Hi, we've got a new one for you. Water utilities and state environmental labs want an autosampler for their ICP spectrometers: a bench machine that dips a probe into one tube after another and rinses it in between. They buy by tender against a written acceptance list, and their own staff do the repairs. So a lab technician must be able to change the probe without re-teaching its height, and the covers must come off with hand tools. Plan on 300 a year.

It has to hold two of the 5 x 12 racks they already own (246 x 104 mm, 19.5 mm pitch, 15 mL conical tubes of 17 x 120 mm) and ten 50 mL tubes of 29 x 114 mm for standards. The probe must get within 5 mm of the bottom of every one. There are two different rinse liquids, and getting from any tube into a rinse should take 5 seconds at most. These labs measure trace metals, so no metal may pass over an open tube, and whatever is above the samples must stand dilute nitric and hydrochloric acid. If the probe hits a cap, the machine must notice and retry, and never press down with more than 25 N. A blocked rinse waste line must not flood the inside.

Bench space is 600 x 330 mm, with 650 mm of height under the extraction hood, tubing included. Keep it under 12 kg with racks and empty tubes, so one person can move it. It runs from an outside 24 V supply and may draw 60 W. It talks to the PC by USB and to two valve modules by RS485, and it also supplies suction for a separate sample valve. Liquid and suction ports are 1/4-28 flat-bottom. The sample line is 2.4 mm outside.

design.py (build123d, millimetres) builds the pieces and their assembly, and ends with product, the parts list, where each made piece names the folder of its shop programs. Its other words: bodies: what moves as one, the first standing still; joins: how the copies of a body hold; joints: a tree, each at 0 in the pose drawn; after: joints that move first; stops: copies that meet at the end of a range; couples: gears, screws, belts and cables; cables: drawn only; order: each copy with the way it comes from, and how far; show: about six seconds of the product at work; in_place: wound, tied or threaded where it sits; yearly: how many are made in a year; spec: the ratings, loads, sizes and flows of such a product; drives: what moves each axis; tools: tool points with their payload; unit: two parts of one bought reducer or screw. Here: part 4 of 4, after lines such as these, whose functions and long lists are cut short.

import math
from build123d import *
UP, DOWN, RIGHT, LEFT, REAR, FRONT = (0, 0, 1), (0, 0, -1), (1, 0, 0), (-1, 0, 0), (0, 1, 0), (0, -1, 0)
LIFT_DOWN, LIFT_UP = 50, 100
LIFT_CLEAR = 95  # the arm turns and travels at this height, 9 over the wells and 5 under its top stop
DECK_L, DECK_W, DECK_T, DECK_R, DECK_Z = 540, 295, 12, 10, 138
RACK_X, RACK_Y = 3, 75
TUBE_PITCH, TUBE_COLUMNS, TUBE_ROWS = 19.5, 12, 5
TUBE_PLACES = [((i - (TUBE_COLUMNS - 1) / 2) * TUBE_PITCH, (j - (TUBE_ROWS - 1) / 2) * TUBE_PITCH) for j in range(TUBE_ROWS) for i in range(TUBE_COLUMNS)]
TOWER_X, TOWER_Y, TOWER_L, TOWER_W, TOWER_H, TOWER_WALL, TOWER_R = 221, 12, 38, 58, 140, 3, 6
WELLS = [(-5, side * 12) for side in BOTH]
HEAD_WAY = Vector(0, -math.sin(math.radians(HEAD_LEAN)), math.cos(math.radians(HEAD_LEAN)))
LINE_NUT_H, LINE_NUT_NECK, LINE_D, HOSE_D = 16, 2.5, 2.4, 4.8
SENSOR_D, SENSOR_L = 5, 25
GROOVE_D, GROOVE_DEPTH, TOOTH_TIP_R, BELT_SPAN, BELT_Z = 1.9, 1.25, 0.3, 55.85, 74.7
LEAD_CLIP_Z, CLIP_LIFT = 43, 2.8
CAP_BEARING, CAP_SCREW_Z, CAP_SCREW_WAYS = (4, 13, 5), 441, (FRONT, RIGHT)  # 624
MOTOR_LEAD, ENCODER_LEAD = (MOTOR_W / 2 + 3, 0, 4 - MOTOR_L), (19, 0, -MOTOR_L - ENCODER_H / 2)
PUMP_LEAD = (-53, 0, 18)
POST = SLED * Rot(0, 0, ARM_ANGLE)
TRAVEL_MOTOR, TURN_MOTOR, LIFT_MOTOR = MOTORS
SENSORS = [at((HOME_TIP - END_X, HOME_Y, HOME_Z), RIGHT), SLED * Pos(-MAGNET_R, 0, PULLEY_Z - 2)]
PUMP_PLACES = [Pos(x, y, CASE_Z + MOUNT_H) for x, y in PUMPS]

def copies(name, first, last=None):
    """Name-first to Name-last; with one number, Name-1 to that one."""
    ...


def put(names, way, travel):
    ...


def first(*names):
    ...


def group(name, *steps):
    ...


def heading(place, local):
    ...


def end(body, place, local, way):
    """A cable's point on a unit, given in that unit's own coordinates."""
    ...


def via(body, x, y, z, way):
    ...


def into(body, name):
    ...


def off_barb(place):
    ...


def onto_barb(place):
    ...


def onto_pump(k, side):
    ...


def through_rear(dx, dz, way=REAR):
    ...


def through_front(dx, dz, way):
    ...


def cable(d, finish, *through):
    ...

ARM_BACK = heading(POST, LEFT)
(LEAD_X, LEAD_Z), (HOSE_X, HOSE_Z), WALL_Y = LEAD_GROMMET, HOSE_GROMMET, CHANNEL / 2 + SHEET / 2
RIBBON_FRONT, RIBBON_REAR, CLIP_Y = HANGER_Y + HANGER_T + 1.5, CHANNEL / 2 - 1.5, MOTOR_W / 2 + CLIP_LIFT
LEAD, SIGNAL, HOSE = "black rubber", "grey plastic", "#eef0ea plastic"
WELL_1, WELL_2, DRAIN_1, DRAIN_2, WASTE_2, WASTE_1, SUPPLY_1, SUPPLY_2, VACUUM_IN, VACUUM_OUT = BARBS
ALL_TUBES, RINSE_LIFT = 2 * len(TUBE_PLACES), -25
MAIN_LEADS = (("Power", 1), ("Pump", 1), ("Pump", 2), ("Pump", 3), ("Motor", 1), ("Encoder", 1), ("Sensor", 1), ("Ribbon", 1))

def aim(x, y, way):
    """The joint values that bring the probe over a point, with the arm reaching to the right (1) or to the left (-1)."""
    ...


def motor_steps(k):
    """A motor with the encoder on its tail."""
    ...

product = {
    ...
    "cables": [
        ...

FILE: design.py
        cable(3, LEAD, end("sled", TURN_MOTOR, MOTOR_LEAD, RIGHT), via("sled", BELT_SPAN - 12, 35, 34, (-1, 0, 0.4)),
              *[via("sled", x, CLIP_Y, LEAD_CLIP_Z + 1.7, LEFT) for x in (7, -7)], via("sled", -42, 20, 32, LEFT), into("sled", "turn motor")),
        cable(2.5, SIGNAL, end("sled", TURN_MOTOR, ENCODER_LEAD, RIGHT), via("sled", BELT_SPAN - 12, 30, 24, (-1, 0, 0.5)),
              *[via("sled", x, CLIP_Y, LEAD_CLIP_Z - 1.7, LEFT) for x in (7, -7)], via("sled", -52, 27, 24, LEFT), into("sled", "turn encoder")),
        cable(2, SIGNAL, end("sled", SENSORS[1], (0, 0, -SENSOR_L), DOWN), via("sled", -36, 4, 35, LEFT), via("sled", -56, 7, 34, LEFT), into("sled", "turn home")),
        # pump leads
        cable(2.5, LEAD, end("base", PUMP_PLACES[0], PUMP_LEAD, LEFT), via("base", 103, -70, 37, REAR), via("base", 85, -52, 37, LEFT), via("base", -222, -58, LEAD_Z - 4, LEFT),
              via("base", LEAD_X + 1, -WALL_Y, LEAD_Z - 4, REAR), via("base", LEAD_X - 5, 0, LEAD_Z - 4, REAR), through_rear(1, -4),
              via("base", -215, 72, 61, (1, 0, 0.3)), via("base", -160, 66, 74, RIGHT), via("base", -40, 68, 70, RIGHT), into("base", "rinse 1")),
        cable(2.5, LEAD, end("base", PUMP_PLACES[1], PUMP_LEAD, LEFT), via("base", -218, -68, LEAD_Z - 4, LEFT),
              via("base", LEAD_X - 3, -WALL_Y, LEAD_Z - 4, REAR), via("base", LEAD_X - 9, 0, LEAD_Z - 4, REAR), through_rear(-3, -4),
              via("base", -215, 78, 66, (1, 0, 0.3)), via("base", -160, 67, 79, RIGHT), via("base", -30, 72, 74, RIGHT), into("base", "rinse 2")),
        cable(2.5, LEAD, end("base", PUMP_PLACES[2], PUMP_LEAD, LEFT), via("base", 32, 72, 52, LEFT), into("base", "vacuum")),
        # rinse liquid, 100 mL/min a well: port block -> pump -> well; basin -> port block, by its own fall. Each pump draws at its front port and delivers at its rear one.
        cable(HOSE_D, HOSE, off_barb(SUPPLY_1), via("base", 212, -79, 74, (-0.1, -1, -1)), onto_pump(0, -1)),
        cable(HOSE_D, HOSE, off_barb(SUPPLY_2), via("base", 149, -90, 80, (-1, -0.3, -0.4)), onto_pump(1, -1)),
        cable(HOSE_D, HOSE, off_barb(WELL_1), through_front(-3, 3.5, (-0.1, -1, -0.1)), via("base", 212, -63, 86, (0.3, -0.7, -1)), onto_pump(0, 1)),
        cable(HOSE_D, HOSE, off_barb(WELL_2), through_front(-3, -2, (-0.3, -1, -0.3)), via("base", 178, -69, 77, (-1, -0.5, -0.2)), onto_pump(1, 1)),
        cable(HOSE_D, HOSE, off_barb(DRAIN_1), through_front(2, 3.5, (0, -1, -0.5)), via("base", 216, -55, 82, (-0.2, -0.2, -1)), onto_barb(WASTE_1)),
        cable(HOSE_D, HOSE, off_barb(DRAIN_2), through_front(2, -2, (-0.3, -1, -0.7)), via("base", 217, -50, 81, (-0.8, -0.2, -1)), onto_barb(WASTE_2)),
        # vacuum, for the sample valve, which is a unit of its own
        cable(HOSE_D, HOSE, off_barb(VACUUM_IN), onto_pump(2, -1)),
        cable(HOSE_D, HOSE, off_barb(VACUUM_OUT), onto_pump(2, 1)),
    ],
    "order": [
        group("sled",
              first("Sled-1"), put(copies("Bush", 2), LEFT, 20), put(copies("Bush", 3, 4), RIGHT, 20), put("Home magnet-1", LEFT, 10),
              put("Travel nut-1", LEFT, 25), put(copies("Nut screw", 3), LEFT, 20), put(copies("Pillar", 4), DOWN, 10), put("Snap ring-1", DOWN, 15), put("Snap ring-2", UP, 15),
              put(["Hub bearing outer-2", "Hub bearing inner-2"], UP, 15), put("Post hub-1", UP, 75),
              put("Bearing spacer-1", DOWN, 70), put("Wave washer-1", DOWN, 35), put(["Hub bearing outer-1", "Hub bearing inner-1"], DOWN, 35),
              group("pulley", first("Post pulley-1"), put("Home magnet-2", DOWN, 10)), put("@pulley", DOWN, 25), put("Lock nut-1", DOWN, 15),
              group("post", first("Post-1"), put("Lift buffer-1", DOWN, 80)), put("@post", UP, 75), put("Post key-1", ARM_BACK, 20), put("Hub seal-1", UP, 325),
              group("motors",
                    first("Motor plate-1"), put(copies("Sled standoff", 4), UP, 15), put("Home sensor-2", DOWN, 15), put("Sensor nut-2", DOWN, 25),
                    group("turn motor", *motor_steps(2), put("Shaft seal-1", UP, 20)), put("@turn motor", DOWN, 25), put(copies("Tension screw", 4), UP, 15),
                    put("Motor pulley-1", UP, 20), put("Shaft screw-1", REAR, 15),
                    group("lift motor", *motor_steps(3), put("Shaft seal-2", UP, 20), put("Lift coupling-1", UP, 20), put("Shaft screw-2", LEFT, 15), put("Lead clip-1", REAR, 10)),
                    put("@lift motor", DOWN, 40), put(copies("Motor screw", 4), UP, 15),
                    put("Ribbon hanger-1", DOWN, 15), put(copies("Hanger screw", 2), DOWN, 15), put("Ribbon clip-2", DOWN, 50),
                    group("sled board", first("Sled board-1"), *[put([f"{kind} header-{k}", f"{kind} plug-{k}"], DOWN, 20) for kind, k in (("Motor", 2), ("Motor", 3), ("Encoder", 2), ("Encoder", 3), ("Sensor", 2), ("Ribbon", 2))]),
                    put("@sled board", DOWN, 50), put(copies("Board screw", 9, 12), DOWN, 15)),
              put("@motors", DOWN, 40), {"put": ["Belt-1"], "in_place": "wound"},
              put(copies("Pillar screw", 4), DOWN, 40), put("Drip roof-1", RIGHT, 50), put(copies("Roof screw", 2), RIGHT, 15)),
        group("drive",
              first("Motor block-1"), put(copies("Rail", 2), RIGHT, 15), put(copies("Rail screw", 2), LEFT, 20), put("Travel buffer-1", RIGHT, 350),
              put("Home sensor-1", LEFT, 25), put("Sensor nut-1", LEFT, 15),
              put(["Screw bearing outer-1", "Screw bearing inner-1"], LEFT, 15), put("Travel screw-1", RIGHT, 30),
              {"put": ["Screw clip-1"], "path": [[0, 0, 5], [-25, 0, 0]]},
              put("@sled", RIGHT, 170), put("Travel buffer-2", RIGHT, 25), put(["Screw bearing outer-2", "Screw bearing inner-2"], RIGHT, 15), put("Tail block-1", RIGHT, 20)),
        group("deck",
              first("Deck-1"), put(copies("Deck insert", 4), DOWN, 15), put(copies("Dowel", 4), DOWN, 15), put(copies("Dowel", 5, 6), UP, 15),
              group("tower", first("Tower base-1"), put(copies("Rinse well", 2), UP, 15), put("Tower shell-1", UP, 150), put(copies("Hose barb", 4), DOWN, 15)),
              put("@tower", UP, 20), put(copies("Tower washer", 2), DOWN, 10), put(copies("Tower screw", 2), DOWN, 25),
              put("@drive", DOWN, 330), put(copies("Block screw", 4), DOWN, 20),
              group("travel motor", *motor_steps(1), put("Beam coupling-1", RIGHT, 20), put("Motor bell-1", RIGHT, 35), put(copies("Motor screw", 5, 8), RIGHT, 40)),
              put("@travel motor", LEFT, 30), put(copies("Bell screw", 2), LEFT, 20), put(copies("Coupling screw", 2), DOWN, 25), put("Lead clip-2", DOWN, 10),
              # The walls close on the rail blocks from the sides, and the drive's leads are passed through the rear one as it goes on.
              group("front wall", first("Front wall-1"), put(copies("Floor nut", 3), UP, 10), put(copies("Panel nut", 3), LEFT, 10), put(copies("Grommet", 2), REAR, 10)),
              put("@front wall", FRONT, 20), put(copies("Tie screw", 2), FRONT, 15),
              group("shroud", first("Drive shroud-1"), put(copies("Shroud nut", 2), REAR, 10), put(copies("Shroud nut", 3, 4), FRONT, 10)),
              put("@shroud", DOWN, 120), put(copies("Shroud screw", 2), FRONT, 15),
              group("rear wall", first("Rear wall-1"), put(copies("Floor nut", 4, 6), UP, 10), put(copies("Panel nut", 4, 5), LEFT, 10), put(["Grommet-3", "Ribbon grommet-1", "Ribbon clip-1"], FRONT, 10)),
              put("@rear wall", REAR, 20), put(copies("Tie screw", 3, 4) + copies("Shroud screw", 3, 4), REAR, 15)),
        first("Bottom plate-1"), put(copies("Foot", 4), DOWN, 15), put(copies("Standoff", 8), UP, 15), put(copies("Pump mount", 6), UP, 15),
        put([*copies("Rinse pump", 2), "Vacuum pump-1"], UP, 30), put(copies("Pump screw", 6), UP, 15),
        group("controller", first("Controller-1"), put(["USB socket-1", *copies("RS485 socket", 2), "IO socket-1"], UP, 20),
              put([f"{kind} header-{k}" for kind, k in MAIN_LEADS], UP, 20)),
        put("@controller", UP, 30), put(copies("Board screw", 8), UP, 15),
        # Both housings are still open at their sides while the leads are plugged and the hoses laid; for service, a skin slides off again.
        put("@deck", UP, 70), put(copies("Floor screw", 6), DOWN, 20), put([f"{kind} plug-{k}" for kind, k in MAIN_LEADS], UP, 20),
        *[group(f"union {k}", first(f"Port block-{k}"), put(f"Port insert-{k}", LEFT, 20)) for k in (1, 2, 3)],
        group("rinse ports", first("Rinse panel-1"), put("@union 1", RIGHT, 15), put("@union 2", RIGHT, 15), put(copies("Port screw", 2), LEFT, 20), put(copies("Hose barb", 5, 8), LEFT, 15)),
        put("@rinse ports", RIGHT, 30),
        group("vacuum ports", first("Vacuum panel-1"), put("@union 3", RIGHT, 15), put("Port screw-3", LEFT, 20), put(copies("Hose barb", 9, 10), LEFT, 15)),
        put("@vacuum ports", RIGHT, 30), put(copies("Panel screw", 5), RIGHT, 15),
        group("front skin", first("Front skin-1"), put(copies("Floor nut", 7, 9), UP, 10), put(copies("Deck nut", 2), DOWN, 10), put("Nameplate-1", FRONT, 10)),
        put("@front skin", FRONT, 140),
        group("rear skin", first("Rear skin-1"), put(copies("Floor nut", 10, 12), UP, 10), put(copies("Deck nut", 3, 4), DOWN, 10), put(copies("Inlet nut", 2), FRONT, 10),
              put(["Power inlet-1", "Power switch-1"], REAR, 25), put(copies("Inlet screw", 2), REAR, 15)),
        put("@rear skin", REAR, 140), put(copies("Floor screw", 7, 12), DOWN, 20), put(copies("Deck screw", 4), UP, 20),
        group("lift screw", first("Lift screw-1"), put("Lift nut-1", UP, 210), put("Lift buffer-2", UP, 90), put(["Cap bearing outer-1", "Cap bearing inner-1"], UP, 15), put("Lift clip-1", LEFT, 10)),
        put("@lift screw", UP, 375), put("Carriage-1", UP, 200), put("Lug pin-1", heading(POST, FRONT), 20), put("Guide shoe-1", ARM_BACK, 10), put("Shoe ring-1", UP, 150),
        put("Standards block-1", UP, 15), put(copies("Standard tube", 10), UP, 45), put(copies("Rack", 2), UP, 15), put(copies("Sample tube", ALL_TUBES), UP, 70),
        group("holder", first("Probe holder-1"), put("Probe aligner-1", DOWN, 35)),
        group("arm", first("Arm-1"), put("Arm nut-1", DOWN, 25), put("@holder", UP, 35), put("Aligner spring-1", DOWN, 30), put("Aligner nut-1", DOWN, 15)),
        put("@arm", UP, 205), put("Cap-1", UP, 25), *[put(f"Cap screw-{k}", heading(POST, way), 10) for k, way in enumerate(CAP_SCREW_WAYS, 1)], put("Cap lid-1", UP, 10),
        group("probe", first("Probe core-1"), put("Probe-1", UP, 185), put("Probe tip-1", DOWN, 10)), put("@probe", UP, 185), put("Ferrule-1", UP, 30), put("Probe nut-1", UP, 25),
        put("Mast foot-1", UP, 20), group("mast", first("Mast-1"), put("Mast head-1", UP, 25), put("Line nut-1", HEAD_WAY, 15)), put("@mast", UP, 30), put("Mast screw-1", REAR, 10),
    ],
    "show": [
        {"move": {"lift": LIFT_CLEAR}, "seconds": 0.6},
        {"move": aim(TOWER_X + WELLS[0][0], TOWER_Y + WELLS[0][1], 1), "seconds": 0.9},
        {"move": {"lift": RINSE_LIFT}, "seconds": 0.7},
        {"move": {"lift": LIFT_CLEAR}, "seconds": 0.7},
        {"move": aim(TOWER_X + WELLS[1][0], TOWER_Y + WELLS[1][1], 1), "seconds": 0.3},
        {"move": {"lift": RINSE_LIFT}, "seconds": 0.7},
        {"move": {"lift": LIFT_CLEAR}, "seconds": 0.7},
        {"move": aim(RACK_X + TUBE_PLACES[1][0], RACK_Y + 2 * TUBE_PITCH, -1), "seconds": 1},
        {"move": {"lift": 5 - LIFT_DOWN}, "seconds": 0.8},
    ],
    "spec": {"size": [DECK_L, DECK_W, None], "grams": 9200, "volts": 24, "watts": 60},
}
